Teaching workshops and sign-making clubs need an enclosed benchtop engraving machine with three driven axes. Learners engrave name plates and small signs in plastic laminate sheet, which is seldom flat, yet the lettering must be equally deep everywhere. Now and then they engrave a thicker block.

A group stands round the machine and must see the cut. No one may reach a turning cutter. The machine stands on a bench in a room with plastic dust and chips, and cuts dry. Mains and compressed air at 6 bar are at hand. Members look after it themselves with hex keys, spanners and a grease gun. They keep NEMA 23 stepping motors of 0.9 N m as spares (flange 56.4 mm, holes on 47.14 mm, pilot 38.1 mm, shaft 6.35 mm), so all three axes must take these. Their cutters have 3.175 mm shanks.

| Target or limit | Value |
|---|---|
| Volume | 60 a year |
| Size when shut, with handles, motors and plugs, without leads | at most 1,200 wide, 1,100 deep, 800 mm high |
| Height when open for loading | at most 1,600 mm |
| Mass | at most 120 kg |
| Area engraved in one setting | at least 400 x 350 mm |
| Thickness of work | up to 40 mm |
| Load on the work surface | 200 N |
| Bow of a sheet | up to 2 mm |
| Depth of cut | up to 1 mm, set in steps of 0.05 mm or finer |
| Step of each axis | 0.02 mm or finer |
| Speed | 100 mm/s across the work, 50 mm/s vertically |
| Tool payload on the vertical axis | 6.8 kg, held when power fails |
| Cutter speed | adjustable from 10,000 to 25,000 rpm |
| Supply | 230 V, at most 400 W |
| Access to the cutter | only when it stands still |

The designer's answer:

## What the targets ask for

Two needs shape the machine. The depth must follow a bowed sheet, and the whole machine must be shut in yet open wide for loading. The cutting load is small: a fine cutter in laminate. The larger loads are the 6.8 kg payload, 200 N on the bed, and a motor that drives an axis into its stop.

## What moves, and where the electrics go

| Choice | Taken | Alternative | Why it loses |
|---|---|---|---|
| Long axis | bridge over a fixed bed | moving table | 350 mm of work plus 350 mm of travel sweeps 700 mm. That saves little on my 750 mm bed, and the table uncovers its guides to chips. |
| Drive | ball screw, lead 5 mm | lead 10 mm | 10 / 400 half steps = 0.025 mm, over the limit |
| | | belt on a 60 mm pulley circumference | 60 / 400 = 0.15 mm |
| Electrics | bay at the left, 220 mm clear | under the bed | the tallest device is 114 mm: 723 + 114 = 837 mm high |
| | | behind | it covers the grease holes and the open ends of the bed's slots |
| Opening | door and roof in one hood | side-hinged door | it sweeps 756 mm into the operator's place and leaves the roof shut |
| Depth | nose that rides on the sheet | cutter at fixed height | a 2 mm bow becomes a 2 mm error in depth |

The cabinet is 1,055 x 790 mm. The bed is 648 x 750 mm and its top is 120 mm above the bench. The bridge's two uprights pass outside the bed and meet in a cross plate below it, so the Y rails and screw lie sheltered from chips.

## One drive set, three times

Each axis has a stepper, a bellows coupling, a 16 x 5 ball screw, and size 15 rails with four blocks. Two angular-contact bearings at the motor end take the thrust, and the far bearing floats. Bearings, couplings and guide blocks are the same on all axes. The workshop's spare motors fit all three flanges, but they lack the brake that the Z axis needs. The brake must therefore move from the motor to the Z screw itself, where it holds the head whichever motor is fitted; its place, and the height it may cost, are still to be worked out.

Force at 90% efficiency: 0.9 x 2π x 0.9 / 0.005 = about 1,000 N at rest. I count on 890 N at slow feed and about 400 N at full speed, an estimate still to be tested.

| Axis | Travel | Needs | Has at full speed |
|---|---|---|---|
| Y | 400 mm | about 40 kg at 1 m/s² = 40 N, plus friction | 400 N |
| X | 470 mm | about 18 kg at 1 m/s² = 18 N, plus friction | 400 N |
| Z | 82 mm | slide and payload, 115 N | 400 N |

Screw and rotor must be spun up too. They have up to 0.000055 kg m², and x (2π / 0.005)² that acts like 87 kg more, or about 90 N at 1 m/s². All three axes still stay well under 400 N.

The Y screw is the longest. Even a plain 10 mm rod, 765 mm between pinned ends, buckles only at π² x 210,000 x 491 / 765² = 1,740 N, well above the 1,000 N peak. The Z motor has a power-off brake: 0.3 x 2π / 0.005 = 377 N against 115 N.

Inductive switches act 1 mm past each range, with rubber buffers beyond them.

## A beam that shuts out chips

X and Z run inside the same extruded section, 160 x 75 mm. The carriage's two ribs come out between pairs of rubber lips. Counting only the beam's top and bottom walls, I = 2 x 3 x 75 x 78.5² = 2.8 million mm⁴. A head of 18 kg then bends the 666 mm beam by about 0.006 mm. Its twist under the overhung head is still to be measured.

## Holding the depth

The spindle is a bought 26 mm unit, 8,000 to 30,000 rpm, with a collet for the members' 3.175 mm shanks. Its clamp rides on a miniature rail with 3 mm of float. Spring and weight press the nose onto the sheet with about 10 N, to be tested. The nose runs at half float, so it follows 1.5 mm up or down.

A ring on a 0.5 mm thread sets how far the cutter stands out. It has 25 ticks, so one tick is 0.02 mm. A keeper stops the ring from running off its thread, and a thumb screw locks it.

## The hood and its lock

The hood opens 60 degrees and two 300 N gas springs carry it. Their lever about the hinge is 60 mm when shut and 77 mm when open. When shut, the rods take up a fifth of the gas's room, so each spring pushes with about 375 N. That gives 45 and 46 N m. I estimate the hood's own moment at 49 and 35 N m, and the lock's magnet adds 20 N x 0.73 m = about 15 N m when shut, so the hood stays both shut and fully open. This is to be tested on the first hood. One spring alone gives only 23 N m when open, 12 less than the hood needs, so with plain springs a leak would drop the hood on whoever is loading. The right spring therefore has a locking tube round its rod. At full opening the tube tips by itself and stands on the spring's body, where it carries the hood without gas: 35 N m on a lever of 77 mm is 455 N, to be tested with both springs empty. It costs one more hand movement to close, as the tube must be pushed straight from the machine's right side. Short of full opening it doesn't latch, and with a leaking spring the hand carries the rest.

A bolt locks the hood. It is drawn 10 s after the drives' power is cut, and the spindle should stand within 6 s. The stop button and the lock feed a two-channel relay that drops both contactors and the Z brake.

## Pieces at 60 machines a year

| Pieces | Material | Process and what it asks |
|---|---|---|
| Posts, rails, sill, hood bars | 6063-T6 | 25 mm series profile, sawn; square ends, most of them tapped in the core |
| Bed planks, rail bearers, beam, Z body, their centre covers | 6063-T6 | own extrusions; only seats, edges and ends are milled |
| Motor covers | 6063-T6 | square tube, sawn and drilled |
| Base members, cross plate, uprights, carriages, housings, head | 6061-T6 | milled; rounded inner corners, few set-ups |
| Panels, apron, electrics box, chain brackets | 5052-H32 | sheet of 2 to 4 mm, laser-cut, bent where needed; powder coated, the brackets anodised |
| Windows, chip guards | polycarbonate | 4 mm sheet, routed |
| Spoil board | phenolic laminate | routed |
| Depth ring; nose | brass C360; stainless 303 | turned, then milled |
| Stop bush; float spring; controller board | acetal; spring steel; FR4 | turned; coiled; etched, then soldered by hand |

A beam milled from solid would start as 160 x 75 x 666 mm, or 22 kg, most of it chips. That justifies an extrusion even at this volume.

Rails, blocks, screws, motors, spindle, chains, gas springs and the other electrics are bought.

## Leads and hoses

The leads of the X and Z axes and of the head leave the top of the electrics box through one energy chain to the bridge. A second chain on the beam takes those of the Z axis and the head on to the carriage. Both chains have a bend radius of 88 mm. Two hoses run with them: 4 bar for the chip jet and 0.7 bar for the spindle's seal. Both stay outside the electrics box.

## Assembly and service

1. Fit the Y guides, cross plate and screw to the rear member. The screw in its bearings centres the plate before the plate is screwed to its blocks.
2. Close the base with planks and front member.
3. Build beam and Z unit on the bench, then fit them.
4. Stand the posts, wire the box and lay the chains.
5. Slide in the windows, close the top and hang the hood.

A grease gun reaches the ball nuts and guide blocks of all three axes through plugged holes. The small float guide has no nipple and is oiled by hand. Boards and drivers come out through a hatch in the left wall. The fan draws the room's dusty air through open slots in this hatch; a filter mat over them isn't in the model yet and must be added before release.

## Check against the brief

| Target | Result | Verdict |
|---|---|---|
| Volume | processes chosen for 60 a year | not costed |
| Size shut | about 1,057 x 987 x 723 mm | met; 77 mm of height left for moving the Z brake |
| Height open | about 1,380 mm | met |
| Mass | about 104 kg by adding up parts, over my 92 kg budget | met; to be weighed |
| Area | 450 x 397 mm on the board | met |
| Thickness | lowest hose on the carriage 51 mm above the board | met |
| Bed load | under 0.3 mm sag if one plank takes all 200 N, counting only its skins | met |
| Bow | 3 mm of float, 1.5 mm each way | met if the height is set about halfway up the bow |
| Depth | up to 1.75 mm, ticks of 0.02 mm | met |
| Step | 5 / 400 = 0.0125 mm | met |
| Speed | 1,200 rpm at the X and Y screws, 600 rpm at the Z screw | to be tested under load |
| Payload | brake holds 377 N against 115 N | missed with a plain spare, which has no brake; met only with the brake motor |
| Cutter speed | 8,000 to 30,000 rpm | met |
| Supply | 40 V x 7.8 A = 312 W, plus up to 60 W for controls; at about 90% efficiency 413 W | missed at full load; the spindle inverter must be limited from 3.3 to 2.5 A, which gives 378 W; to be tested; little margin |
| Access | lock with 10 s delay | met if the spindle's run-down is confirmed |
| View of the cut | clear windows on all four sides and on top; the 17 mm nose hides the cutter's tip | met for the lettering, which shows once the nose has moved on |

Trade-offs I accept:
- The rear 63 mm of the spoil board lies beyond the cutter. It carries the holding screw and the ends of long blanks.
- There are no encoders, so a stalled motor loses its place. The axes are homed again after each opening.
- The three driver leads share one type of plug, and so do the X and Y limit leads. A swap burns nothing but mixes up axes, so each axis is jogged and each switch tripped before the first homing, and again once such a plug has been out. For the lower Z switch the head stands at the far right, where the nose passes beside the spoil board.

Open points, which the model below doesn't show yet:
- Z brake independent of the motor: holds up release.
- Filter mat over the hatch's air slots: holds up release.
- Spindle inverter limited to 2.5 A: needed to stay under 400 W.

design.py (build123d, millimetres) builds the pieces and their assembly, and ends with product, the parts list, where each made piece names the folder of its shop programs. Its other words: bodies: what moves as one, the first standing still; joins: how the copies of a body hold; joints: a tree, each at 0 in the pose drawn; stops: copies that meet at the end of a range; loops: pins that close a linkage; couples: gears, screws, belts and cables; springs: their two ends; cables: drawn only; order: each copy with the way it comes from, and how far; show: about six seconds of the product at work; bends: pressed aside as the other moves; carries: the load of its use; yearly: how many are made in a year; spec: the ratings, loads, sizes and flows of such a product; drives: what moves each axis; tools: tool points with their payload; unit: two parts of one bought reducer or screw. Part 1 of 5:

FILE: design.py
"""Enclosed three-axis gantry engraver: a glazed profile cabinet with a lifting hood, a slotted bed
a travelling bridge, three stepper-driven ball screws and a floating spindle with a depth nose."""

import math
from collections import defaultdict
from contextlib import contextmanager

from build123d import *


X, Y, Z = Vector(1, 0, 0), Vector(0, 1, 0), Vector(0, 0, 1)
ORIGIN = (0, 0, 0)
BOTH = (-1, 1)

# Metric screws: coarse pitch, ISO 273 clearance hole, counterbore
PITCH = {3: 0.5, 4: 0.7, 5: 0.8, 6: 1.0}
CLEAR = {3: 3.4, 4: 4.5, 5: 5.5, 6: 6.6}
SEAT = {3: 6.5, 4: 8, 5: 10, 6: 11}
LEAD_IN = 0.5
DOWEL, DOWEL_L, DOWEL_FIT, DOWEL_PILOT = 5, 16, 0.02, 4.8
CLINCH = 5.4                                # hole of an M4 self-clinching nut
RIVET_NUT, RIVET_NUT_HEAD = 6, 7            # M4, small countersunk head
WASHER_T = {4: 0.8, 5: 1, 6: 3}             # ISO 7089; M6: DIN 7349
NIPPLES = {6: (7, 3), 10: (11, 4)}          # DIN 71412 A, M6 and M10 x 1: flats and height of the hexagon
NIPPLE_PITCH, NIPPLE_THREAD, NIPPLE_TAP = 1, 5.5, 8
GREASE_HOLE, PLUG_HOLE = 3, 16              # into a guide block, and the plugged hole that lets a grease gun in

# Cabinet
WIDTH, DEPTH, HEIGHT, FOOT = 1055, 790, 700, 10
TOP = FOOT + HEIGHT
BAR = 25                                    # 25 series profile, slot 6
HALF = BAR / 2
SLOT_W, SLOT_LIP, SLOT_ROOM, SLOT_DEPTH = 6.4, 2, 13, 7.2
CORE, KEY_HOLE, END_TAP, SUNK = 5, 5.5, 17, 8.5
CORNER_CELL, CORNER_IN = 3.5, 3
BAY = 220                                   # clear width of the control bay
X_LEFT, X_MID, X_RIGHT = HALF, BAR + BAY + HALF, WIDTH - HALF
X_BAY = BAR + BAY / 2
Y_FRONT, Y_REAR, Y_MID = HALF, DEPTH - HALF, DEPTH / 2
Z_LOW, Z_WAIST, Z_TOP = 25.5, 314.5, TOP - HALF
SIDE = DEPTH - 2 * BAR
OPENING = X_RIGHT - X_MID - BAR
CENTRE = (X_MID + X_RIGHT) / 2
Z_SILL = (47.5, 72.5)
Z_MEMBER = (47.5, 97.5)
PANE, PANE_BITE, GASKET_SHOW, SQUEEZE = 4, 5.5, 1.5, 0.25
SKIRT_TOP, SKIRT_SCREWS = 56, (-300, 0, 300)

# Bed and base
BED_TOP, BED_L = 120, 750
PLANK_W, PLANK_H, PLANKS = 216, 30, 3
BED_W = PLANKS * PLANK_W
T_PITCH, T_W, T_LIP, T_ROOM, T_DEPTH = 36, 8.2, 3, 14.5, 10    # slot 8 for M6 nuts
PLANK_PORTS = [(s * 1.5 * T_PITCH, 8) for s in BOTH]
PLANK_CLEAR = 7                             # coarse holes, for the scatter of the extruded ports
NOTCH_W, NOTCH_H, NOTCH_R = 18, 12, 5.5     # the T-slots run out through the rear member
MEMBER_T = 15
MEMBER_POCKETS, MEMBER_POCKET = ((57, 175), (268, 352)), 10
APRON_T, APRON_H = 3, 102
APRON_STUDS = [(s * 339, y) for s in BOTH for y in (-15, 23)]
Z_REAR_SILL = BED_TOP + HALF
GUARD_T, GUARD_FRONT, GUARD_REAR, GUARD_LOW, GUARD_TOP, GUARD_SLOPE = 4, 65, 750, 92, 275, 52
GUARD_SCREWS, Z_GUARD = (-280, -140, 0, 140, 280), 103
BEARER_X, BEARER_W, BEARER_H, BEARER_TOP = 230, 50, 35, 46
BEARER_PORTS = [(s * 18, -8) for s in BOTH]
BEARER_DOWELS = [(0, -5), (0, -28.5)]
BEARER_SWITCH, BUFFER_X, BUFFER_POST = 37, 206, 50

# Drive set, the same on all three axes; its z runs along the screw toward the motor
SCREW_D, LEAD, JOURNAL, DRIVE_END = 16, 5, 10, 8
NUT_D, NUT_L, NUT_FLANGE, NUT_FLATS, NUT_T, NUT_PCD = 28, 32, 48, 40, 10, 38    # DIN 69051
NUT_HOLES = [(NUT_PCD / 2 * math.cos(math.radians(a)), NUT_PCD / 2 * math.sin(math.radians(a))) for a in (-45, 0, 45, 135, 180, 225)]
NUT_GROOVE = 25                             # from the flange to the grease groove
BEARING_D, BEARING_W, BEARING_SHOULDER = 26, 8, 22              # 7000 and 6000
SHIM, SHIM_BORE, NIP = 0.5, 19, 0.03        # DIN 988, picked from 0.3 to 0.9 to suit the pair's measured width
MOTOR_W, MOTOR_L, MOTOR_PILOT, MOTOR_SHAFT, MOTOR_PITCH = 56.4, 51, 38.1, 6.35, 47.14    # NEMA 23
MOTOR_HOLES = [(i * MOTOR_PITCH / 2, j * MOTOR_PITCH / 2) for i in BOTH for j in BOTH]
MOTOR_LEADS = (0, 23.5, MOTOR_L + 5)
BRAKE_D, BRAKE_L, BRAKE_DISC = 39, 14, (30, 9.5, 11.5)          # on the Z motor's rear shaft
HOUSING_W, HOUSING_L, SPIGOT, SPIGOT_L, CHAMBER = 60.6, 55, 34, 4, 32
HOUSING_HOLES = [(i * 24, j * 10) for i in BOTH for j in BOTH]
COUPLING_D, COUPLING_L, COUPLING_Z = 25, 25, 21
COUPLING_SCREWS = [(8.5, z) for z in (4.5, COUPLING_L - 4.5)]
FLANGE_L, FLANGE_W, FLANGE_T, FLOAT_SEAT, END_FLOAT = 54, 36, 14, 6, 1
FLANGE_PILOT = PLUG_HOLE                    # a blanking plug shuts the pilot hole where it lies open
FLANGE_HOLES = [(s * 21, 0) for s in BOTH]
COVER_W, COVER_WALL, COVER_L, COVER_SCREW = 65, 2, 134, 10
CAP_T, SOCKET_HOLE, SOCKET_NECK, SOCKET_TOP, PLUG_L = 3, 12.2, 8, 11, 22        # M12 x 1, IEC 61076-2-111
PLUG_OUTLET = (-22, 118, 20)                # of the angled plug
COLLAR_L, ROUND_PLUG = 7, {8: 18, 12: 22}   # M8 and M12 connectors of sensors and spindle, IEC 61076-2
RAIL_W, RAIL_H, RAIL_PITCH, RAIL_SEAT = 15, 12.5, 60, 7.2       # size 15 profile rail
EDGE_W, EDGE_H = 3, 2                       # the milled shoulder that a rail is pushed against
BLOCK_W, BLOCK_L, GUIDE_H, BLOCK_PORT = 34, 57, 24, 24
BLOCK_HOLES = [(i * 13, j * 13) for i in BOTH for j in BOTH]
X_RAIL, Y_RAIL, Z_RAIL = 640, 630, 240
SWITCH_D, SWITCH_L, SWITCH_GAP = 8, 30, 1.5                     # M8 x 1 inductive
LIMIT_PAST = 1                              # a limit switches this far past the end of the range, before the buffer meets
BUFFER_D, BUFFER_SHORT, BUFFER_LONG = 15, 20, 25

# Closed linear unit of the X and Z axes, about its screw: x across, y toward the open face
UNIT_W, UNIT_FACE, UNIT_BACK, UNIT_WALL, UNIT_SEAT = 160, 36, -39, 3, -22
TRACK, GAP_W = 43, 18
LIP_T, LIP_Y, LIP_BITE = 2, 32.5, 3
LIP_TIP = 23
BODY_PORTS = [(s * x, y) for s in BOTH for x, y in ((23, -27), (68, -27), (60, 28))]
COVER_PORTS = [(s * 28, 28) for s in BOTH]
UNIT_DOWELS = [(s * TRACK, -27) for s in BOTH]                  # under the rails: they set the screw's bearings true to them
PORT_TAP = 18
CARRIAGE_L, CARRIAGE_W, CARRIAGE_TOP, RIB_W, RIB_TOP, BLOCK_AT = 140, 126, 20, 10, 39, 40
CARRIAGE_UNDER = UNIT_SEAT + GUIDE_H
CARRIAGE_MID = (CARRIAGE_UNDER + CARRIAGE_TOP) / 2
RIB_SCREWS = [(i * TRACK, j * 50) for i in BOTH for j in BOTH]
RIB_DOWELS = [(s * TRACK, 0) for s in BOTH]
BELLY = (-NUT_FLANGE / 2, TRACK - BLOCK_W / 2)                  # its second flank is the datum for one row of blocks
BLOCK_WAYS = [(14.5, s * (BLOCK_AT - BLOCK_PORT)) for s in BOTH]    # y and z of the grease ways across the carriage
NUT_WAY = (8, CARRIAGE_L / 2 - NUT_GROOVE)
GREASE_WAYS = [*BLOCK_WAYS, NUT_WAY]

# Bridge
Y_RANGE, X_RANGE, Z_RANGE = (-195, 205), (-80, 390), (-37, 45)       # Z ends with the nose on the bare bed; the float takes an overrun
Z_SCREW_Y = 48                              # height of the Y screw
BEAM_L, BEAM_Y, BEAM_Z = 666, 466, 358
CROSS_Y, CROSS_W, CROSS_T, CROSS_BLOCK = 390, 200, 15, 70
CROSS_Z = BEARER_TOP + GUIDE_H
CROSS_SCREWS, CROSS_DOWELS = (-80, 0, 80), (-40, 40)
BRACKET_X, BRACKET_L, BRACKET_NIPPLE = (-32, 56), 40, 44
BRACKET_HOLES = [(i * 25, j * 12) for i in BOTH for j in BOTH]
UPRIGHT_T, UPRIGHT_FRONT, UPRIGHT_REAR, UPRIGHT_TOP = 40, -38, 42, 85
UPRIGHT_KNEE, UPRIGHT_TOE, UPRIGHT_SOLE, UPRIGHT_SLOPE = -83, -268, -292, 48
UPRIGHT_POCKET = 35
Y_SWITCH = (Y_RANGE[1] - Y_RANGE[0] + CROSS_W) / 2 + LIMIT_PAST
X_SWITCH = (X_RANGE[1] - X_RANGE[0] + CARRIAGE_L) / 2 + LIMIT_PAST
X_SWITCHES = (-X_SWITCH, X_SWITCH + NUT_T)  # the left one sees the nut's flange

# Z unit and head
HEAD_X, PLATE_T, END_T = 495, 10, 12
SADDLE_W, SADDLE_LOW, SADDLE_TOP = 180, -120, 132
SADDLE_WAIST = (-76, -56)                   # below, it is no wider than the Z body, so that the buffers meet before the chip guards
SADDLE_Y = BEAM_Y - RIB_TOP
Z_AXIS_Y = SADDLE_Y - PLATE_T + UNIT_BACK
Z_BODY_L, Z_UNIT_TOP = 268, 500
Z_BODY_MID = Z_UNIT_TOP - END_T - Z_BODY_L / 2
Z_CARRIAGE = Z_BODY_MID - sum(Z_RANGE) / 2
Z_MOUNTS = [(s * TRACK, z) for s in BOTH for z in (-105, 118)]  # the upper pair is reached over the chain
Z_DOWELS = [(0, z) for z in (-105, 100)]
Z_SWITCH = (CARRIAGE_L - Z_RANGE[1] + Z_RANGE[0]) / 2 - LIMIT_PAST      # the carriage's end uncovers it
SLIDE_W, SLIDE_LOW, SLIDE_TOP = UNIT_W, 218, 497
SLIDE_Y = Z_AXIS_Y - RIB_TOP
TOOL_PLATE_W, TOOL_PLATE_LOW, TOOL_PLATE_TOP = 120, 190, 305
TOOL_PLATE_Y = SLIDE_Y - 2 * PLATE_T
TOOL_Z = 250                                # middle of the tool plate's hole pattern and of the float block
TOOL_SCREWS = [(i * 48, j * 21) for i in BOTH for j in BOTH]
TOOL_SPARE = [(i * 24, j * 21) for i in BOTH for j in BOTH]
TOOL_DOWELS = [(s * 52, 5) for s in BOTH]
MINI_W, MINI_H, MINI_L, MINI_GUIDE_H = 12, 8, 95, 13            # size 12 miniature rail
MINI_SCREWS = (-37.5, -12.5, 12.5, 37.5)
MINI_HOLES = [(i * 10, j * 10) for i in BOTH for j in BOTH]
FLOAT = 3
SPINDLE_D, SPINDLE_L, SPINDLE_Y, SPINDLE_Z = 26, 88, 287, 205
CLAMP_H, CLAMP_R, CLAMP_WING, CLAMP_EAR, CLAMP_SCREW, CLAMP_SLIT, CLAMP_WEB = 20, 21, -46, 28, 22, 1.5, 5
CLAMP_HEAD = (4, 22)
CLAMP_BACK = TOOL_PLATE_Y - MINI_GUIDE_H - SPINDLE_Y
CLAMP_TOP = TOOL_PLATE_TOP - FLOAT - SPINDLE_Z
HANGER_Y = CLAMP_BACK - 0.5
SPRING_BLOCK_W, SPRING_BLOCK_D, SPRING_BLOCK_H, SPRING_POCKET, SPRING_BLOCK_SCREW = 48, 31, 27, 18, 16
FLOAT_SPRING_D, FLOAT_WIRE = 8, 0.6
HOLDER_X, HOLDER_W, HOLDER_L, HOLDER_H, HOLDER_Z = -36, 26, 42, 16, 229
HOLDER_SCREWS = (-8.5, 8.5)
NOSE_THREAD, NOSE_PITCH = 22, 0.5
RING_D, RING_HUB, RING_H, RING_RIM, RING_Z, TICKS = 44, 30, 18, 10, 184, 25
RING_TRAVEL, LOCK_SCREW_L = 1.5, 25
KEEPER_BACK, KEEPER_FACE, KEEPER_LIP, KEEPER_W, KEEPER_T = -34, -24, -19, 22, 2          # from the spindle's axis
KEEPER_SCREWS = [((KEEPER_BACK + KEEPER_FACE) / 2, s * 6.5) for s in BOTH]
NOSE_D, NOSE_BORE, NOSE_L, NOSE_TIP, CUT_DEPTH = 17, 13.5, 27, 8, 0.25
NOSE_FLATS, CHIP_SLOTS, CHIP_SLOT_W, CHIP_SLOT_H = 24, 4, 2, 4
ARM_T, ARM_H, ARM_FRONT, ARM_REAR, ARM_Z = 6, 28, -60, 14, 203
ARM_SLOTS = ((-44, -28), (-14, 2))
VALVE_X, VALVE_Z, VALVE_SCREWS = -68, 345, (-10, 10)
VALVE_PORT, SEAL_PORT, NIPPLE_L = 16, 30, 8
HUB_X, HUB_SCREWS = 48, (-14, 14)           # sensor distributor on the Z top plate
HUB, HUB_PORTS = (22, 66, 16), (-24, -8, 8, 24)
AIR_UNIT_AT, AIR_UNIT_T, AIR_UNIT_SCREWS = (322, 44), 2, [(s * 27, 0) for s in BOTH]     # on the rear member
AIR_OUTLETS, UNION_Z = [(s * 16, -2, 31) for s in BOTH], 170                             # seal air, blow air
UNION_X = [CENTRE - AIR_UNIT_AT[0] - x for x, _, _ in AIR_OUTLETS]

# Hood
HOOD_GAP, HOOD_OPEN = 2, 60
HOOD_X = OPENING / 2 - HOOD_GAP - HALF
HOOD_RAIL = 2 * HOOD_X - BAR
DOOR_LOW = BED_TOP + HOOD_GAP
LID_L = SIDE - HOOD_GAP
LID_FRONT, LID_REAR = 47.5, BAR + LID_L - HALF
STRIP_W, STRIP_T, STRIP_Y, STRIP_SCREWS = 42, 2, 37, (-340, -170, 0, 170, 340)
HANDLE_PITCH, HANDLE_OUT = 120, 38
HINGE_X, HINGE_Y, HINGE_Z, HINGE_T = 325, (LID_REAR + Y_REAR) / 2, TOP + 7, 6
HINGE_HOLES = [(s * 15, Y_REAR - HINGE_Y) for s in BOTH]
STRUT_LOW, STRUT_HIGH = (705, 660), (480, 671)
STRUT_FORCE, STRUT_FULL = 300, 100          # N and full stroke
STRUT_L = math.dist(STRUT_LOW, STRUT_HIGH)
EYE_ROOM, EAR_T, LUG_T, LUG_SCREWS = 10, 7.5, 4, (-28, -16, 16, 28)
POST_LUG_T, POST_LUG_SCREW, POST_LUG_H = 8, 13, 44
Z_LUG = [STRUT_LOW[1] + s * POST_LUG_SCREW for s in BOTH]
KNEE_L, KNEE_W, KNEE_T, KNEE_SCREWS = 40, 20, 4, (16, 32)       # gusset between door and lid
CORNER_T, CORNER_SCREWS = 3, (25, 50)                           # plate under the lid's rear corners
CORNER_HOLES = ([(u, 0) for u in CORNER_SCREWS], [(0, v) for v in CORNER_SCREWS])
HOOD_SWITCH_X, HOOD_SWITCH_W, HOOD_SWITCH_PITCH = 11 - HOOD_X, 36, 22
BOLT_OUT, BOLT_Z, BOLT_D, BOLT_STROKE = 18, 112, 5, 8           # the guard lock's bolt, behind the front member
BOLT_Y = Y_MID - BED_L / 2 + BOLT_OUT
LOCK_BACK, LOCK_LOW, LOCK_SCREW_Z, BOLT_ENDS = 10, -56, -23, (-8, 6)    # about the bolt

# Energy chains
LINK, LINK_H, LINK_W, LINK_WALL, LINK_BAR, LINK_SWING, CHAIN_R = 30.5, 25, 48, 5, 2.5, 31, 88
CHAIN_END_L, CHAIN_HOLES = 40, [(28, s * 10) for s in BOTH]
X_CHAIN_Y, X_CHAIN_FOOT, X_CHAIN_HEAD, X_LINKS, X_LINKS_AT_REST = 468, 465, 525, 24, 7
Y_CHAIN_X, Y_CHAIN_FOOT, Y_CHAIN_HEAD, Y_LINKS, Y_LINKS_AT_REST = 166, 450, 410, 20, 2
ANGLE_T, ANGLE_W = 4, 60
X_ANGLE_AT, X_ANGLE_SCREWS, X_ANGLE_Z = 0, (-18, 18), 121
Y_ANGLE_AT, Y_ANGLE_SCREWS = -16, (48, 72)
CLIPS, CLIP_Z, CLIP_HIGH = (440, 640, 840), 400, 4.5            # on the beam's back

# Electrics box and panels
SHEET = 2
BOX_L, BOX_LEFT, BOX_RIGHT, BOX_EDGE, BOX_TOP = SIDE - 2, 2, BAR + BAY, X_MID + HALF - 2, 298
BOX_FLOOR = Z_LOW + HALF
DECK = BOX_FLOOR + SHEET
BOX_SCREWS, LID_SCREW_X = (150, 340, 530, 720), 36
BOX_FRONT, FRONT_FLANGE, FRONT_SCREWS, FRONT_SCREW_Y = 135, 24, (70, 222), 15
PANEL_H = Z_WAIST - Z_LOW - BAR
PANEL_Z = (Z_WAIST + Z_LOW) / 2
PANEL_W, PANEL_FLANGE, PANEL_SCREWS = BAY - 4, 22, (-80, 80)
BUTTON_HOLE, KEYWAY = 22.3, (3.2, 13)       # IEC 60947-5-1
COLUMNS, ROWS = (-73, 39), (85, 38, -9, -88)
ROCKER, SOCKET_AT = (38, 20), (-21, -110)
FAN_AT, FAN_PITCH, INLET_AT, INLET = (0, 60), 71.5, (55, -75), (28, 48)
FAN_HOLES = [(i * FAN_PITCH / 2, j * FAN_PITCH / 2) for i in BOTH for j in BOTH]
REAR_GLAND = (-70, -85)
KEYPAD, KEYPAD_AT, KEYPAD_SCREWS, KEYPAD_GROMMET = (80, 172, 24), (10, -90), (-60, 60), (10, 45)
BIG_GROMMET, SMALL_GROMMET, PANE_GROMMET = 50, 14, 12
TYPE_PLATE = (60, 45, 1)
CHAIN_GROMMET_Y, FRONT_GROMMET, WALL_GROMMET = 535, (76, 190), (312, 58)
SHROUD_X, SHROUD_Y, SHROUD_FLANGE, SHROUD_SCREWS = 130, 58, 24, [(115, z) for z in (110, 260)]
SHROUD_GROMMET, LID_GROMMET, GROMMET_LEAD = (108, 188), (90, 75), 4
BOX_SEAL, BOX_SEAL_H, BOX_SEAL_SQUEEZE = 8, 12, 2.4
LAYER = 3.8
LANES = {                                   # across, up and diameter of each lead in the Y chain
    "X motor": (-13, LAYER, 6), "spindle": (0, LAYER, 6), "hub": (7, LAYER, 6), "Z motor": (14, LAYER, 6),
    "right limit": (-2, -LAYER, 3), "left limit": (5, -LAYER, 3)}
HOSE_LANES = {"seal air": (-6.5, -LAYER, 4), "blow air": (-6.5, LAYER, 6)}
WALL_LEADS = [(2 * s, 0, 3) for s in BOTH]
BOARD, BOARD_AT, STANDOFF = (100, 160, 1.6), (80, 235), 10      # Eurocard
BOARD_HOLE, BOARD_HOLES = 3.2, [(i * 45, j * 75) for i in BOTH for j in (-1, 0, 1)]
JACKS = {"J1": (-40, 60), "J2": (-40, -60), "J3": (40, 26), "J4": (40, 43), "J5": (40, 60), "J6": (22, 71), "J7": (0, 71), "J8": (-23, 71),
         "J9": (10, -71), "J10": (40, -20), "J11": (-40, 20)}   # middles of the board's sockets
DRIVERS, DRIVER_HOLES = [(174, y) for y in (350, 395, 440)], [(s * 56, 0) for s in BOTH]
INVERTER_AT, INVERTER_HOLES = (190, 222), [(0, s * 68) for s in BOTH]
SUPPLY_AT, SUPPLY_HOLES = (102, 630), [(i * 47, j * 80) for i in BOTH for j in BOTH]
DIN_AT, DIN_L, DIN_HOLES = (62, 430), 200, [(0, s * 92) for s in BOTH]
EARTH_AT, PANEL_EARTH = (190, 750), (-PANEL_H / 2, 0, -HALF)
FRONT_EARTH, COVER_EARTH, HATCH_EARTH = (200, 200), (100, 600), (250, -14)
HATCH, HATCH_AT, HATCH_LAP = (580, 224), (440, 164), 16
HATCH_SCREWS = [(i * (HATCH[0] - HATCH_LAP) / 2, j * (HATCH[1] - HATCH_LAP) / 2) for i in (-1, 0, 1) for j in BOTH]

# Fixtures on the bed
SPOIL, SPOIL_AT = (450, 460, 8), (HEAD_X + X_RANGE[0], 95)
STOP_T, STOP_SEAT = SPOIL[2] + 0.5, 6       # no higher than the thinnest plate, so that the nose runs over the stops
STOP_W, SIDE_STOP_L, SIDE_STOP_PITCH, SIDE_STOP_SCREWS = 30, 336, 48, 7
SIDE_STOP_X, SIDE_STOP_Y = CENTRE - 7.5 * T_PITCH, 234
FRONT_STOP_L, FRONT_STOP_PITCH = 430, 11 * T_PITCH
SPOIL_SCREW, BUSH_AT, BUSH = (CENTRE + 1.5 * T_PITCH, 537), (CENTRE - 2.5 * T_PITCH, 665), (16, 8)
YELLOW, YELLOW_AT, WHITE, WHITE_AT, BLANK_T = (125, 415), (SPOIL_AT[0], 138), (148, 398), (547, 147), 2


# ---------------------------------------------------------------- features

ON_BASE = (Align.CENTER, Align.CENTER, Align.MIN)
hole_table = []                             # every machined hole of the pieces built so far, for the programs


def frame(at=ORIGIN, up=Z, across=None):
    """A place with its z along up and its x along across."""
    return Location(Plane(origin=at, x_dir=across, z_dir=up))


def on(z, points):
    return [(x, y, z) for x, y in points]


def slab(x0, x1, y0, y1, z0, z1, mode=Mode.ADD):
    with Locations((min(x0, x1), min(y0, y1), min(z0, z1))):
        Box(abs(x1 - x0), abs(y1 - y0), abs(z1 - z0), align=Align.MIN, mode=mode)


def boss(points, way, d, length, mode=Mode.ADD):
    with Locations(*[frame(p, way) for p in points]):
        Cylinder(d / 2, length, align=ON_BASE, mode=mode)


def pierce(points, way, d, depth):
    boss(points, way, d, depth, Mode.SUBTRACT)


def sink(points, way, d, depth):
    """A 90 degree mouth, d across at the face."""
    with Locations(*[frame(p, way) for p in points]):
        Cone(d / 2, d / 2 - depth, depth, align=ON_BASE, mode=Mode.SUBTRACT)


def hole(kind, points, way, d, depth, **more):
    pierce(points, way, d, depth)
    hole_table.extend(dict(kind=kind, at=Vector(p), way=way, d=d, depth=depth, **more) for p in points)


def drill(points, way, d, depth):
    hole("drill", points, way, d, depth)


def counterbore(points, way, m, seat, depth, clear=None):
    drill(points, way, clear or CLEAR[m], depth)
    hole("seat", points, way, SEAT[m], seat)


def tap(points, way, m, depth, end="blind", pitch=None):
    """A thread that ends "blind", goes "through", or is cut in an extruded "port"."""
    pitch = pitch or PITCH[m]
    hole("tap", points, way, m, depth, end=end, pitch=pitch)
    if end == "blind":
        pierce(points, way, m - pitch, depth + 3 * pitch)


def grease_way(points, way, depth, m=6):
    """The tap hole of a nipple or screw plug, drilled on to depth."""
    hole("tap", points, way, m, NIPPLE_TAP, end="blind", pitch=NIPPLE_PITCH, pilot=depth)
    pierce(points, way, m - NIPPLE_PITCH, depth)


def countersunk(points, way, d, mouth, depth):
    hole("drill", points, way, d, depth, mouth=mouth)
    sink(points, way, mouth, (mouth - d) / 2)


def dowel_hole(points, way, depth, end="blind", press=False):
    """A press or slip fit, reamed "through", "bottomed", or "blind" with its pilot hole a little deeper."""
    d = DOWEL - DOWEL_FIT if press else DOWEL + DOWEL_FIT
    hole("ream", points, way, d, depth, end=end)
    sink(points, way, d + 0.6, 0.3)
    if end == "blind":
        pierce(points, way, DOWEL_PILOT, depth + 1)


def bore(point, way, d, depth, end="blind"):
    """An H7 seat with its lead-in."""
    hole("bore", [point], way, d, depth, end=end)
    sink([point], way, d + 2 * LEAD_IN, LEAD_IN)


def recess(point, way, d, depth, end="blind"):
    hole("recess", [point], way, d, depth, end=end)


def outline(points, radius=0):
    """A face through corners (x, y) or (x, y, radius)."""
    if sum(a[0] * b[1] - a[1] * b[0] for a, b in zip(points, points[1:] + points[:1])) < 0:
        points = points[::-1]
    corners = [(Vector(p[0], p[1]), p[2] if len(p) > 2 else radius) for p in points]
    with BuildSketch(mode=Mode.PRIVATE) as sketch:
        Polygon(*[c for c, _ in corners], align=None)
        for size in sorted({r for _, r in corners if r}):
            fillet([v for v in sketch.vertices() if any(r == size and (Vector(v) - c).length < 1e-6 for c, r in corners)], size)
    return sketch.sketch


def mirrored(half):
    """The corners of a section that is symmetric about x = 0."""
    return half + [(-p[0], *p[1:]) for p in reversed(half)]


def plate(x0, x1, y0, y1, thick, radius=0, z=0, mode=Mode.ADD):
    extrude(Pos(0, 0, z) * outline([(x0, y0), (x1, y0), (x1, y1), (x0, y1)], radius), thick, dir=Z, mode=mode)


def pad(w, h, thick, radius=0, z=0, mode=Mode.ADD):
    plate(-w / 2, w / 2, -h / 2, h / 2, thick, radius, z, mode)


def turned(points, mode=Mode.ADD):
    """A revolve about z through corners (radius, z)."""
    revolve(Plane.XZ * outline(points), Axis.Z, mode=mode)


def hexagon(flats, z0, z1, mode=Mode.ADD):
    with BuildSketch(Plane.XY.offset(z0), mode=Mode.PRIVATE) as sketch:
        RegularPolygon(flats / 2, 6, major_radius=False)
    extrude(sketch.sketch, z1 - z0, mode=mode)


def folded(line, thick, width):
    """Sheet bent at a radius of one thickness. line is one face of it, in x and z; the metal lies to its left and runs along y."""
    corners = [Vector(*p) for p in line]
    ways = [(b - a).normalized() for a, b in zip(corners, corners[1:])]
    near, far = [], []
    for corner, before, after in zip(corners, ways[:1] + ways, ways + ways[-1:]):
        turn = round(before.cross(after).Z)
        other = corner + Z.cross(before + after if turn else after) * thick
        near.append((corner.X, corner.Y, {0: 0, 1: 2 * thick, -1: thick}[turn]))
        far.append((other.X, other.Y, {0: 0, 1: thick, -1: 2 * thick}[turn]))
    extrude(Plane.XZ * outline(near + far[::-1]), width / 2, both=True)


def rail_holes(length):
    count = int((length - 20) // RAIL_PITCH) + 1
    return [(k - (count - 1) / 2) * RAIL_PITCH for k in range(count)]


def around(at, points):
    return [(at[0] + x, at[1] + y) for x, y in points]


# ---------------------------------------------------------------- cabinet profiles

def slot_room():
    """The hollow behind the +y face of the 25 series profile."""
    return outline(mirrored([(SLOT_ROOM / 2, HALF - SLOT_LIP), (SLOT_ROOM / 2, HALF - 4), (3.3, HALF - SLOT_DEPTH)]))


def bar_section(slots):
    """25 x 25 with closed outer faces; the slots open to +x, +y and, with three, -x."""
    room = slot_room()
    with BuildSketch() as section:
        RectangleRounded(BAR, BAR, 2)
        Circle(CORE / 2, mode=Mode.SUBTRACT)
        for side in range(4):
            add(room, rotation=90 * side, mode=Mode.SUBTRACT)
        with GridLocations(BAR - 2 * CORNER_IN, BAR - 2 * CORNER_IN, 2, 2):
            Rectangle(CORNER_CELL, CORNER_CELL, mode=Mode.SUBTRACT)
        with PolarLocations(HALF - SLOT_LIP / 2, slots, angular_range=90 * slots):
            Rectangle(SLOT_LIP, SLOT_W, mode=Mode.SUBTRACT)
    return section.sketch


def sill_section():
    """25 x 50; the slot for the pane opens to +y, the one for the skirt to +x."""
    room = slot_room()
    with BuildSketch() as section:
        RectangleRounded(BAR, 2 * BAR, 2)
        with Locations((0, -HALF), (0, HALF)):
            Circle(CORE / 2, mode=Mode.SUBTRACT)
            for side in range(4):
                add(room, rotation=90 * side, mode=Mode.SUBTRACT)
        Rectangle(BAR - 4, 8, mode=Mode.SUBTRACT)
        with Locations((0, BAR - SLOT_LIP / 2)):
            Rectangle(SLOT_W, SLOT_LIP, mode=Mode.SUBTRACT)
        with Locations((HALF - SLOT_LIP / 2, -HALF)):
            Rectangle(SLOT_LIP, SLOT_W, mode=Mode.SUBTRACT)
        with GridLocations(BAR, BAR, 2, 2):
            Rectangle(0.8, 0.8, rotation=45, mode=Mode.SUBTRACT)
    return section.sketch


def key_holes(along_x=(), along_y=()):
    """Holes for the key that tightens the centre screws in the slots."""
    if along_x:
        drill([(-HALF, 0, z) for z in along_x], X, KEY_HOLE, BAR)
    if along_y:
        drill([(0, -HALF, z) for z in along_y], Y, KEY_HOLE, BAR)


def tap_ends(ports, z0, z1, m, depth):
    tap(on(z0, ports), Z, m, depth, "port")
    tap(on(z1, ports), -Z, m, depth, "port")


def dowel_ends(points, length):
    for s in BOTH:
        dowel_hole(on(s * length / 2, points), Z * -s, 10, "bottomed", press=True)


def post(slots, along_x, along_y, length=HEIGHT):
    extrude(bar_section(slots), length)
    key_holes([z - FOOT for z in along_x], [z - FOOT for z in along_y])
    tap([ORIGIN], Z, 6, 11.5, "port")


def cross_rail(slots, length):
    extrude(bar_section(slots), length)
    tap_ends([(0, 0)], 0, length, 6, END_TAP)


def make_left_post():
    with BuildPart() as p:
        post(2, (Z_LOW, Z_WAIST, Z_TOP), (Z_LOW, Z_WAIST, Z_TOP))
    return p.part


def make_front_middle_post():
    with BuildPart() as p:
        post(3, (Z_LOW, *Z_MEMBER, Z_WAIST, Z_TOP), (Z_LOW, Z_TOP))
    return p.part


def make_rear_middle_post():
    with BuildPart() as p:
        post(3, (Z_LOW, *Z_MEMBER, Z_REAR_SILL, Z_WAIST), (Z_LOW, *Z_LUG), HEIGHT - BAR)
        tap([(0, 0, HEIGHT - BAR)], -Z, 6, END_TAP, "port")
    return p.part


def make_front_right_post():
    with BuildPart() as p:
        post(2, (*Z_SILL, Z_TOP), Z_MEMBER)
    return p.part


def make_rear_right_post():
    with BuildPart() as p:
        post(2, (*Z_MEMBER, Z_REAR_SILL, Z_TOP), (*Z_SILL, *Z_LUG, Z_TOP))
    return p.part


def make_side_rail():
    with BuildPart() as p:
        cross_rail(2, SIDE)
    return p.part


def make_bay_rail():
    with BuildPart() as p:
        cross_rail(3, BAY)
    return p.part


def make_rear_top_rail():
    with BuildPart() as p:
        cross_rail(3, WIDTH - 2 * BAR)
        key_holes(along_y=[X_MID - BAR])
        counterbore([(HALF, 0, X_MID - BAR)], -X, 6, SUNK, BAR)
    return p.part


def make_rear_sill():
    with BuildPart() as p:
        cross_rail(2, OPENING)
    return p.part


def make_side_sill():
    with BuildPart() as p:
        extrude(sill_section(), SIDE)
        tap_ends([(0, -HALF), (0, HALF)], 0, SIDE, 6, END_TAP)
    return p.part


def make_finger_skirt():
    """Closes the gap under the side sill, behind which the right upright runs."""
    with BuildPart() as p:
        plate(1 - SIDE / 2, SIDE / 2 - 1, FOOT, SKIRT_TOP, SHEET, 2)
        pierce([(x, Z_SILL[0], 0) for x in SKIRT_SCREWS], Z, CLEAR[4], SHEET)
    return p.part


def make_door_stile():
    ends = (HALF, TOP - DOOR_LOW - HALF)
    with BuildPart() as p:
        extrude(bar_section(2), TOP - DOOR_LOW)
        key_holes(ends, ends)
    return p.part


def make_hood_rail():
    with BuildPart() as p:
        cross_rail(2, HOOD_RAIL)
    return p.part


def make_hinge_rail():
    with BuildPart() as p:
        cross_rail(3, HOOD_RAIL)
    return p.part


def make_handle_rail():
    with BuildPart() as p:
        cross_rail(2, HOOD_RAIL)
        counterbore([(HALF, 0, (HOOD_RAIL + s * HANDLE_PITCH) / 2) for s in BOTH], -X, 6, SUNK, BAR)
    return p.part


def make_left_lid_rail():
    with BuildPart() as p:
        extrude(bar_section(2), LID_L)
        key_holes(along_x=[LID_FRONT - BAR])
        counterbore([(-HALF, 0, LID_REAR - BAR)], X, 6, SUNK, BAR)
        tap([ORIGIN], Z, 6, END_TAP, "port")
    return p.part


def make_right_lid_rail():
    with BuildPart() as p:
        extrude(bar_section(2), LID_L)
        key_holes(along_y=[LID_FRONT - BAR])
        counterbore([(0, -HALF, LID_REAR - BAR)], Y, 6, SUNK, BAR)
        tap([ORIGIN], Z, 6, END_TAP, "port")
    return p.part


def make_hood_strip():
    with BuildPart() as p:
        pad(HOOD_RAIL - 2, STRIP_W, STRIP_T, 2)
        pierce([(x, LID_FRONT - STRIP_Y, 0) for x in STRIP_SCREWS], Z, CLEAR[4], STRIP_T)
    return p.part


def make_post_lug():
    """Carries a gas spring on a rear post; z stands out from the post."""
    ear, out = X_RIGHT - CENTRE - HOOD_X - EYE_ROOM / 2, DEPTH - BAR - STRUT_LOW[0]
    with BuildPart() as p:
        extrude(Plane.YZ.offset(ear) * outline(mirrored([(POST_LUG_H / 2, 0), (POST_LUG_H / 2, POST_LUG_T), (10, POST_LUG_T, 11), (10, out + 9, 6)])), ear + 10, dir=-X)
        slab(-10, ear - EAR_T, -POST_LUG_H, POST_LUG_H, POST_LUG_T, out + 9, Mode.SUBTRACT)
        tap([(0, s * POST_LUG_SCREW, 0) for s in BOTH], Z, 6, POST_LUG_T, "through")
        tap([(ear, 0, out)], -X, 6, EAR_T, "through")
    return p.part


def make_lid_lug():
    """Carries a gas spring under a lid rail; z hangs down from the rail."""
    out = TOP - BAR - STRUT_HIGH[1]
    with BuildPart() as p:
        plate(-8, HALF, LUG_SCREWS[0] - 7, LUG_SCREWS[-1] + 7, LUG_T, 2)
        plate(EYE_ROOM / 2, HALF, -10, 10, out + 8, 2)
        drill([(0, y, LUG_T) for y in LUG_SCREWS], -Z, CLEAR[4], LUG_T)
        tap([(HALF, 0, out)], -X, 6, EAR_T, "through")
    return p.part


# ---------------------------------------------------------------- glazing

UPPER = Z_TOP - Z_WAIST - BAR
WINDOWS = {                                 # clear openings
    "door": (HOOD_RAIL, TOP - DOOR_LOW - 2 * BAR), "lid": (HOOD_RAIL, LID_REAR - LID_FRONT - BAR),
    "right": (SIDE, Z_TOP - Z_SILL[1] - BAR), "rear": (OPENING, Z_TOP - Z_REAR_SILL - BAR),
    "left": (SIDE, UPPER), "bay": (BAY, UPPER), "roof": (BAY, SIDE)}


def window_notches(window):
    w, h = WINDOWS[window]
    if window == "roof":
        for i in BOTH:
            for j in BOTH:
                plate(i * (w / 2 - 1), i * w, j * (h / 2 - 1), j * h, 20, 3, -10, Mode.SUBTRACT)
    if window == "right":
        low = h / 2 - (TOP - BAR - STRUT_LOW[1]) - POST_LUG_H / 2 - 2
        plate(w / 2 - 11, w, low, h, 20, 4, -10, Mode.SUBTRACT)


def pane(window):
    w, h = WINDOWS[window]
    pad(w + 2 * PANE_BITE, h + 2 * PANE_BITE, PANE, z=-PANE / 2)
    window_notches(window)


def make_door_pane():
    with BuildPart() as p:
        pane("door")
    return p.part


def make_lid_pane():
    with BuildPart() as p:
        pane("lid")
    return p.part


def make_right_pane():
    with BuildPart() as p:
        pane("right")
    return p.part


def make_rear_pane():
    with BuildPart() as p:
        pane("rear")
        for x in UNION_X:
            recess((x - CENTRE, UNION_Z - (Z_REAR_SILL + Z_TOP) / 2, PANE / 2), -Z, SOCKET_HOLE, PANE, "through")
    return p.part


def make_left_pane():
    with BuildPart() as p:
        pane("left")
    return p.part


def make_roof_pane():
    with BuildPart() as p:
        pane("roof")
    return p.part


def make_bay_rear_pane():
    with BuildPart() as p:
        pane("bay")
    return p.part


def make_bay_front_pane():
    with BuildPart() as p:
        pane("bay")
        drill([(KEYPAD_AT[0], KEYPAD_AT[1] + y, PANE / 2) for y in KEYPAD_SCREWS], -Z, CLEAR[4], PANE)
        recess((*KEYPAD_GROMMET, PANE / 2), -Z, PANE_GROMMET, PANE, "through")
    return p.part


def make_type_plate():
    with BuildPart() as p:
        pad(*TYPE_PLATE, 3)
    return p.part


def make_chip_guard():
    """x runs to the rear from the middle of the bed, y up from its top."""
    front, rear, top = GUARD_FRONT - Y_MID, GUARD_REAR - Y_MID, GUARD_TOP - BED_TOP
    shoulder = front + top / math.tan(math.radians(GUARD_SLOPE))
    with BuildPart() as p:
        extrude(outline([(front, GUARD_LOW - BED_TOP), (rear, GUARD_LOW - BED_TOP), (rear, top), (shoulder, top), (front, 0)], 4), GUARD_T)
        drill([(x, Z_GUARD - BED_TOP, GUARD_T) for x in GUARD_SCREWS], -Z, CLEAR[5], GUARD_T)      # wide, as the sheet grows with heat
    return p.part


# ---------------------------------------------------------------- base

def plank_section(stock=0):
    """stock: left on each long edge, which is milled to width."""
    slots = [(k - 2.5) * T_PITCH for k in range(6)]
    floor, skin = PLANK_H - T_DEPTH, 2
    cells = []
    for a, b in zip([None] + slots, slots + [None]):
        sides = []
        for x, way in ((a, 1), (b, -1)):
            if x is None:
                sides.append([(-way * (PLANK_W / 2 - 5), skin), (-way * (PLANK_W / 2 - 5), PLANK_H - T_LIP)])
                continue
            web = [(5.5, skin), (5.5, 13.5), (skin / 2, 13.5)] if any(x == px for px, _ in PLANK_PORTS) else [(skin / 2, skin)]
            cheek = [(skin / 2, floor - skin), (T_ROOM / 2 + skin, floor - skin), (T_ROOM / 2 + skin, PLANK_H - T_LIP)]
            sides.append([(x + way * u, v) for u, v in web + cheek])
        cells.append(outline(sides[0] + sides[1][::-1]))
    with BuildSketch() as section:
        with Locations((0, PLANK_H / 2)):
            RectangleRounded(PLANK_W + 2 * stock, PLANK_H, stock / 2) if stock else Rectangle(PLANK_W, PLANK_H)
        with Locations(*[(x, floor) for x in slots]):
            Rectangle(T_ROOM, T_DEPTH - T_LIP, align=(Align.CENTER, Align.MIN), mode=Mode.SUBTRACT)
            Rectangle(T_W, T_DEPTH, align=(Align.CENTER, Align.MIN), mode=Mode.SUBTRACT)
        add(cells, mode=Mode.SUBTRACT)
        with GridLocations(T_PITCH, 0, len(slots) - 1, 1):
            Rectangle(T_PITCH - 11, 2 * skin, mode=Mode.SUBTRACT)       # open between the ribs' feet
        with Locations(*PLANK_PORTS):
            Circle(CORE / 2, mode=Mode.SUBTRACT)
    return section.sketch


def make_bed_plank():
    with BuildPart() as p:
        extrude(plank_section(), BED_L / 2, both=True)
        tap_ends(PLANK_PORTS, -BED_L / 2, BED_L / 2, 6, 20)
        tap([(PLANK_W / 2, Z_GUARD - BED_TOP + PLANK_H, z) for z in GUARD_SCREWS], -X, 4, 5, "through")
    return p.part


def bearer_section(stock=0):
    """About the rail's seat, with a shelf for the limit switches. stock: left on the seat and its shoulder for milling."""
    w, shelf, edge, land = BEARER_W / 2, BEARER_SWITCH + 11, -RAIL_W / 2, BEARER_DOWELS[1][1] + DOWEL
    body = outline([(-w, -BEARER_H, 1), (w, -BEARER_H, 1), (w, -5, 2), (shelf, -5, 1), (shelf, -1, 1), (8, -1), (8, stock),
                    (edge + stock, stock), (edge + stock, EDGE_H), (edge - EDGE_W, EDGE_H), (edge - EDGE_W, -1), (-w, -1, 1)])
    cell = outline(mirrored([(DOWEL, land), (DOWEL, 3.5 - BEARER_H), (w - 3.5, 3.5 - BEARER_H), (w - 3.5, -13.5), (12.5, -13.5), (12.5, -5), (7, -5), (7, -10)]), 1.5)
    with BuildSketch() as section:
        add(body)
        add(cell, mode=Mode.SUBTRACT)
        with Locations(*BEARER_PORTS):
            Circle(CORE / 2, mode=Mode.SUBTRACT)
    return section.sketch


def make_rail_bearer():
    with BuildPart() as p:
        extrude(bearer_section(), BED_L / 2, both=True)
        tap_ends(BEARER_PORTS, -BED_L / 2, BED_L / 2, 6, 20)
        dowel_ends(BEARER_DOWELS, BED_L)
        tap([(0, 0, z) for z in rail_holes(Y_RAIL)], -Y, 4, 10, "through")
        tap([(BEARER_SWITCH, -1, s * Y_SWITCH) for s in BOTH], -Y, SWITCH_D, 4, "through", pitch=1)
    return p.part


PLANK_SCREWS = [(k * PLANK_W + x, BED_TOP - PLANK_H + y - Z_SCREW_Y) for k in (-1, 0, 1) for x, y in PLANK_PORTS]
BEARER_SCREWS, MEMBER_DOWELS = ([(s * BEARER_X + x, BEARER_TOP + y - Z_SCREW_Y) for s in BOTH for x, y in holes] for holes in (BEARER_PORTS, BEARER_DOWELS))
CROSS_MID = CROSS_Z + CROSS_T / 2 - Z_SCREW_Y
Y_BUFFERS = [(s * BUFFER_X, CROSS_MID) for s in BOTH]
Y_GREASE = [(-BEARER_X, CROSS_MID), (BRACKET_NIPPLE, 0), (BEARER_X, CROSS_MID)]


def member():
    """An end member of the base about the Y screw; z = MEMBER_T is its outer face."""
    plate(-OPENING / 2, OPENING / 2, FOOT - Z_SCREW_Y, BED_TOP - Z_SCREW_Y, MEMBER_T)
    counterbore(on(MEMBER_T, PLANK_SCREWS), -Z, 6, 6.5, MEMBER_T, PLANK_CLEAR)
    counterbore(on(MEMBER_T, BEARER_SCREWS), -Z, 6, 6.5, MEMBER_T)
    dowel_hole(on(MEMBER_T, MEMBER_DOWELS), -Z, MEMBER_T, "through")
    tap(on(0, Y_BUFFERS), Z, 4, 10)
    for s in BOTH:
        for x0, x1 in MEMBER_POCKETS:
            plate(s * x0, s * x1, -28, 36, MEMBER_POCKET, 10, mode=Mode.SUBTRACT)
        tap([(s * OPENING / 2, z - Z_SCREW_Y, MEMBER_T / 2) for z in Z_MEMBER], X * -s, 6, END_TAP)


def housing_seat(z, way, thick, holes=HOUSING_HOLES):
    """Where a bearing housing sits in an end wall; the floor of the seat clamps the outer rings."""
    bore((0, 0, z), way, SPIGOT, SPIGOT_L)
    recess((0, 0, z), way, BEARING_SHOULDER, thick, "through")
    tap(on(z, holes), way, 4, *((thick, "through") if thick <= MEMBER_T else (12, "blind")))


def flange_seat(z, way, thick, holes=FLANGE_HOLES):
    """Where a bearing flange is screwed to an end wall from outside."""
    bore((0, 0, z), way, FLANGE_PILOT, thick, "through")
    counterbore(on(z, holes), way, 4, 4.5, thick)


def make_front_member():
    with BuildPart() as p:
        member()
        flange_seat(MEMBER_T, -Z, MEMBER_T)
        drill(on(MEMBER_T, APRON_STUDS), -Z, 5, MEMBER_T - MEMBER_POCKET)
        tap([(HOOD_SWITCH_X + s * HOOD_SWITCH_PITCH / 2, BOLT_Z + LOCK_SCREW_Z - Z_SCREW_Y, MEMBER_T) for s in BOTH], -Z, 4, MEMBER_T, "through")
    return p.part


def make_rear_member():
    """T-nuts go in and chips are brushed out through its notches. With the bridge at the rear, a grease gun reaches the Y nipples through three holes."""
    with BuildPart() as p:
        member()
        housing_seat(MEMBER_T, -Z, MEMBER_T)
        with BuildSketch():
            with Locations((0, BED_TOP - Z_SCREW_Y)):
                with GridLocations(T_PITCH, 0, BED_W // T_PITCH, 1):
                    RectangleRounded(NOTCH_W, 2 * NOTCH_H, NOTCH_R)
        extrude(amount=MEMBER_T, mode=Mode.SUBTRACT)
        for at in on(MEMBER_T, Y_GREASE):
            recess(at, -Z, PLUG_HOLE, MEMBER_T, "through")
        tap(on(MEMBER_T, around(AIR_UNIT_AT, AIR_UNIT_SCREWS)), -Z, 4, MEMBER_T, "through")
    return p.part


def make_apron():
    with BuildPart() as p:
        plate(0.5 - OPENING / 2, OPENING / 2 - 0.5, BED_TOP - Z_SCREW_Y - APRON_H, BED_TOP - Z_SCREW_Y, APRON_T, 2)
        pierce(on(0, APRON_STUDS), Z, 4, APRON_T)
    return p.part


# ---------------------------------------------------------------- bridge

CROSS_BLOCKS = [(i * BEARER_X, j * CROSS_BLOCK) for i in BOTH for j in BOTH]
UPRIGHT_PORTS = [(-y, -x) for x, y in BODY_PORTS + COVER_PORTS]
UPRIGHT_DOWELS = [(-y, -x) for x, y in UNIT_DOWELS]
UPRIGHT_FOOT = CROSS_Z + CROSS_T / 2 - BEAM_Z


def make_cross_plate():
    with BuildPart() as p:
        pad(BEAM_L, CROSS_W, CROSS_T)
        with BuildSketch():
            with GridLocations(240, 0, 2, 1):
                RectangleRounded(150, 140, 15)
            with GridLocations(560, 0, 2, 1):
                RectangleRounded(46, 140, 15)
        extrude(amount=CROSS_T, mode=Mode.SUBTRACT)
        counterbore(on(CROSS_T, [h for b in CROSS_BLOCKS for h in around(b, BLOCK_HOLES)]), -Z, 4, 4, CROSS_T)
        counterbore(on(CROSS_T, BRACKET_HOLES), -Z, 5, 5.5, CROSS_T)
        for s in BOTH:
            tap([(s * BEAM_L / 2, y, CROSS_T / 2) for y in CROSS_SCREWS], X * -s, 6, 20)
            dowel_hole([(s * BEAM_L / 2, y, CROSS_T / 2) for y in CROSS_DOWELS], X * -s, 10, "bottomed", press=True)
            grease_way([(k * BEARER_X, s * CROSS_W / 2, CROSS_T / 2) for k in BOTH], Y * -s, CROSS_W / 2 + 4, m=10)
        drill([(i * BEARER_X, j * (CROSS_BLOCK - BLOCK_PORT), 0) for i in BOTH for j in BOTH], Z, GREASE_HOLE, CROSS_T / 2)
    return p.part


def nut_seat(z, depth, end):
    bore((0, 0, z), -Z, NUT_D, depth, end)
    tap(on(z, NUT_HOLES), -Z, 5, 12)


def make_nut_bracket():
    top = CROSS_Z - Z_SCREW_Y
    with BuildPart() as p:
        plate(*BRACKET_X, -top, top, BRACKET_L, 2, -BRACKET_L / 2)
        nut_seat(BRACKET_L / 2, BRACKET_L, "through")
        tap([(x, top, z) for x, z in BRACKET_HOLES], -Y, 5, 12)
        grease_way([(BRACKET_NIPPLE, 0, BRACKET_L / 2)], -Z, NUT_GROOVE + 4)
        grease_way([(BRACKET_X[1], 0, BRACKET_L / 2 - NUT_GROOVE)], -X, BRACKET_X[1] - NUT_D / 2 + 3)
    return p.part

def upright(outer, inward):
    """About the X screw: x to the rear, y up. outer: the z of its outer face."""
    run = 1 / math.tan(math.radians(UPRIGHT_SLOPE))
    toe = UPRIGHT_FRONT - (UPRIGHT_KNEE - UPRIGHT_TOE) * run
    inner = UPRIGHT_T - outer
    extrude(outline([(UPRIGHT_REAR, UPRIGHT_SOLE, 4), (UPRIGHT_REAR, UPRIGHT_TOP, 10), (UPRIGHT_FRONT, UPRIGHT_TOP, 10),
                     (UPRIGHT_FRONT, UPRIGHT_KNEE, 15), (toe, UPRIGHT_TOE, 10), (toe, UPRIGHT_SOLE, 4)]), UPRIGHT_T)
    pocket = outline([(UPRIGHT_REAR - 12, UPRIGHT_TOE + 8), (UPRIGHT_REAR - 12, UPRIGHT_KNEE - 10),
                      (UPRIGHT_FRONT + 16 - 10 * run, UPRIGHT_KNEE - 10), (toe + 16 + 8 * run, UPRIGHT_TOE + 8)], 12)
    extrude(Pos(0, 0, inner) * pocket, UPRIGHT_POCKET, dir=-inward, mode=Mode.SUBTRACT)
    counterbore(on(outer, UPRIGHT_PORTS), inward, 5, 5.5, UPRIGHT_T)
    counterbore([(CROSS_Y - BEAM_Y + y, UPRIGHT_FOOT, outer) for y in CROSS_SCREWS], inward, 6, 6.5, UPRIGHT_T)
    dowel_hole([(CROSS_Y - BEAM_Y + y, UPRIGHT_FOOT, inner) for y in CROSS_DOWELS], -inward, 9)
    dowel_hole(on(inner, UPRIGHT_DOWELS), -inward, 9)


def make_left_upright():
    with BuildPart() as p:
        upright(0, Z)
        housing_seat(0, Z, UPRIGHT_T, [(y, x) for x, y in HOUSING_HOLES])
        tap([(0, y, 0) for y in Y_ANGLE_SCREWS], Z, 4, 12)
    return p.part


def make_right_upright():
    with BuildPart() as p:
        upright(UPRIGHT_T, -Z)
        flange_seat(UPRIGHT_T, -Z, UPRIGHT_T, [(y, x) for x, y in FLANGE_HOLES])
    return p.part


# ---------------------------------------------------------------- linear units and drive set

def lip_groove(edge, way):
    """The dovetail that holds a sealing lip."""
    return [(edge, LIP_Y + LIP_T / 2), (edge + way * LIP_BITE, LIP_Y + 0.75 * LIP_T), (edge + way * LIP_BITE, LIP_Y - 0.75 * LIP_T), (edge, LIP_Y - LIP_T / 2)]


def unit_section(stock=0):
    """The body of the X and Z units. stock: left on the rail seats and their shoulders for milling."""
    w, edge, deck = UNIT_W / 2, TRACK + GAP_W / 2, UNIT_SEAT - 0.5
    wall, back, face = w - UNIT_WALL, UNIT_BACK + UNIT_WALL, UNIT_FACE - UNIT_WALL
    a, b = TRACK - RAIL_W / 2, TRACK + RAIL_W / 2
    body = outline(mirrored([(w, UNIT_BACK, 3), (w, UNIT_FACE, 3), (edge, UNIT_FACE), *lip_groove(edge, 1), (edge, 29), (55, 26), (55, 23, 2),
                             (65, 23, 2), (65, face, 1), (wall, face, 1), (wall, deck, 1), (b + EDGE_W, deck), (b + EDGE_W, UNIT_SEAT + EDGE_H),
                             (b - stock, UNIT_SEAT + EDGE_H), (b - stock, UNIT_SEAT + stock), (a, UNIT_SEAT + stock), (a, deck), (18, deck, 2), (18, back, 1)]))
    cell = [(21.5, back), (wall, back), (wall, -32), (63, -32), (63, -26), (50, -26), (50, -32), (36, -32), (36, -26), (28, -26), (28, -32), (21.5, -32)]
    cells = [outline([(s * x, y) for x, y in cell]) for s in BOTH]
    with BuildSketch() as section:
        add(body)
        add(cells, mode=Mode.SUBTRACT)
        with Locations(*BODY_PORTS):
            Circle((5 - PITCH[5]) / 2, mode=Mode.SUBTRACT)
    return section.sketch


def cover_section():
    edge = TRACK - GAP_W / 2
    body = outline(mirrored([(edge, UNIT_FACE), *lip_groove(edge, -1), (edge, 23, 2), (23, 23, 2), (23, UNIT_FACE - UNIT_WALL, 2)]))
    with BuildSketch() as section:
        add(body)
        with Locations(*COVER_PORTS):
            Circle((5 - PITCH[5]) / 2, mode=Mode.SUBTRACT)
    return section.sketch


def unit_body(length, rail, side, middle):
    """With the carriage at z = middle, a grease gun reaches its nipples through three holes in the wall on that side."""
    extrude(unit_section(), length / 2, both=True)
    tap_ends(BODY_PORTS, -length / 2, length / 2, 5, PORT_TAP)
    tap([(s * TRACK, UNIT_SEAT, z) for s in BOTH for z in rail_holes(rail)], -Y, 4, 10, "through")
    dowel_ends(UNIT_DOWELS, length)
    drill([(side * UNIT_W / 2, y, middle + z) for y, z in GREASE_WAYS], X * -side, PLUG_HOLE, UNIT_WALL)


def unit_cover(length):
    extrude(cover_section(), length / 2, both=True)
    tap_ends(COVER_PORTS, -length / 2, length / 2, 5, PORT_TAP)


BEAM_NUTS = [(-UNIT_W / 2, BEAM_Y - X_CHAIN_Y + v, CENTRE - X_CHAIN_FOOT + u) for u, v in CHAIN_HOLES]
GREASING = {"X": (1, CENTRE - HEAD_X), "Z": (-1, Z_CARRIAGE - Z_BODY_MID)}     # from below and from the right, at the axes' zero


def make_beam():
    with BuildPart() as p:
        unit_body(BEAM_L, X_RAIL, *GREASING["X"])
        tap([(0, UNIT_BACK, z) for z in X_SWITCHES], Y, SWITCH_D, UNIT_WALL, "through", pitch=1)
        countersunk(BEAM_NUTS, X, RIVET_NUT, RIVET_NUT_HEAD, UNIT_WALL)
    return p.part


def make_beam_cover():
    with BuildPart() as p:
        unit_cover(BEAM_L)
    return p.part


def make_z_body():
    with BuildPart() as p:
        unit_body(Z_BODY_L, Z_RAIL, *GREASING["Z"])
        tap([(x, UNIT_BACK, z) for x, z in Z_MOUNTS], Y, 5, UNIT_SEAT - UNIT_BACK, "through")
        tap([(UNIT_W / 2, CARRIAGE_MID, s * Z_SWITCH) for s in BOTH], -X, SWITCH_D, UNIT_WALL, "through", pitch=1)
        dowel_hole([(x, UNIT_BACK, z) for x, z in Z_DOWELS], Y, UNIT_WALL, "through")
    return p.part


def make_z_cover():
    with BuildPart() as p:
        unit_cover(Z_BODY_L)
    return p.part


CARRIAGE_BLOCKS = [(i * TRACK, j * BLOCK_AT) for i in BOTH for j in BOTH]


def make_carriage():
    end = CARRIAGE_L / 2
    with BuildPart() as p:
        slab(-CARRIAGE_W / 2, CARRIAGE_W / 2, CARRIAGE_UNDER, CARRIAGE_TOP, -end, end)
        slab(*BELLY, -NUT_FLATS / 2, CARRIAGE_UNDER, -end, end)
        with BuildSketch(Plane.XZ.offset(-RIB_TOP)):
            with GridLocations(2 * TRACK, 0, 2, 1):
                SlotOverall(CARRIAGE_L - 10, RIB_W, rotation=90)
        extrude(amount=RIB_TOP - CARRIAGE_TOP)
        nut_seat(end, NUT_L + 1, "blind")
        drill([(0, 0, end)], -Z, 20, CARRIAGE_L)
        counterbore([(x, CARRIAGE_TOP, z) for b in CARRIAGE_BLOCKS for x, z in around(b, BLOCK_HOLES)], -Y, 4, 7, CARRIAGE_TOP - CARRIAGE_UNDER)
        tap([(x, RIB_TOP, z) for x, z in RIB_SCREWS], -Y, 5, 14)
        dowel_hole([(x, RIB_TOP, z) for x, z in RIB_DOWELS], -Y, 9, press=True)
        for s in BOTH:
            tap([(TRACK, CARRIAGE_MID, s * end)], Z * -s, 4, 12)
            grease_way([(s * CARRIAGE_W / 2, y, z) for y, z in BLOCK_WAYS], X * -s, CARRIAGE_W / 2 + 2)
            grease_way([(s * CARRIAGE_W / 2, *NUT_WAY)], X * -s, CARRIAGE_W / 2 - NUT_D / 4)
        for y, z in BLOCK_WAYS:
            drill([(s * TRACK, CARRIAGE_UNDER, z) for s in BOTH], Y, GREASE_HOLE, y - CARRIAGE_UNDER)
    return p.part
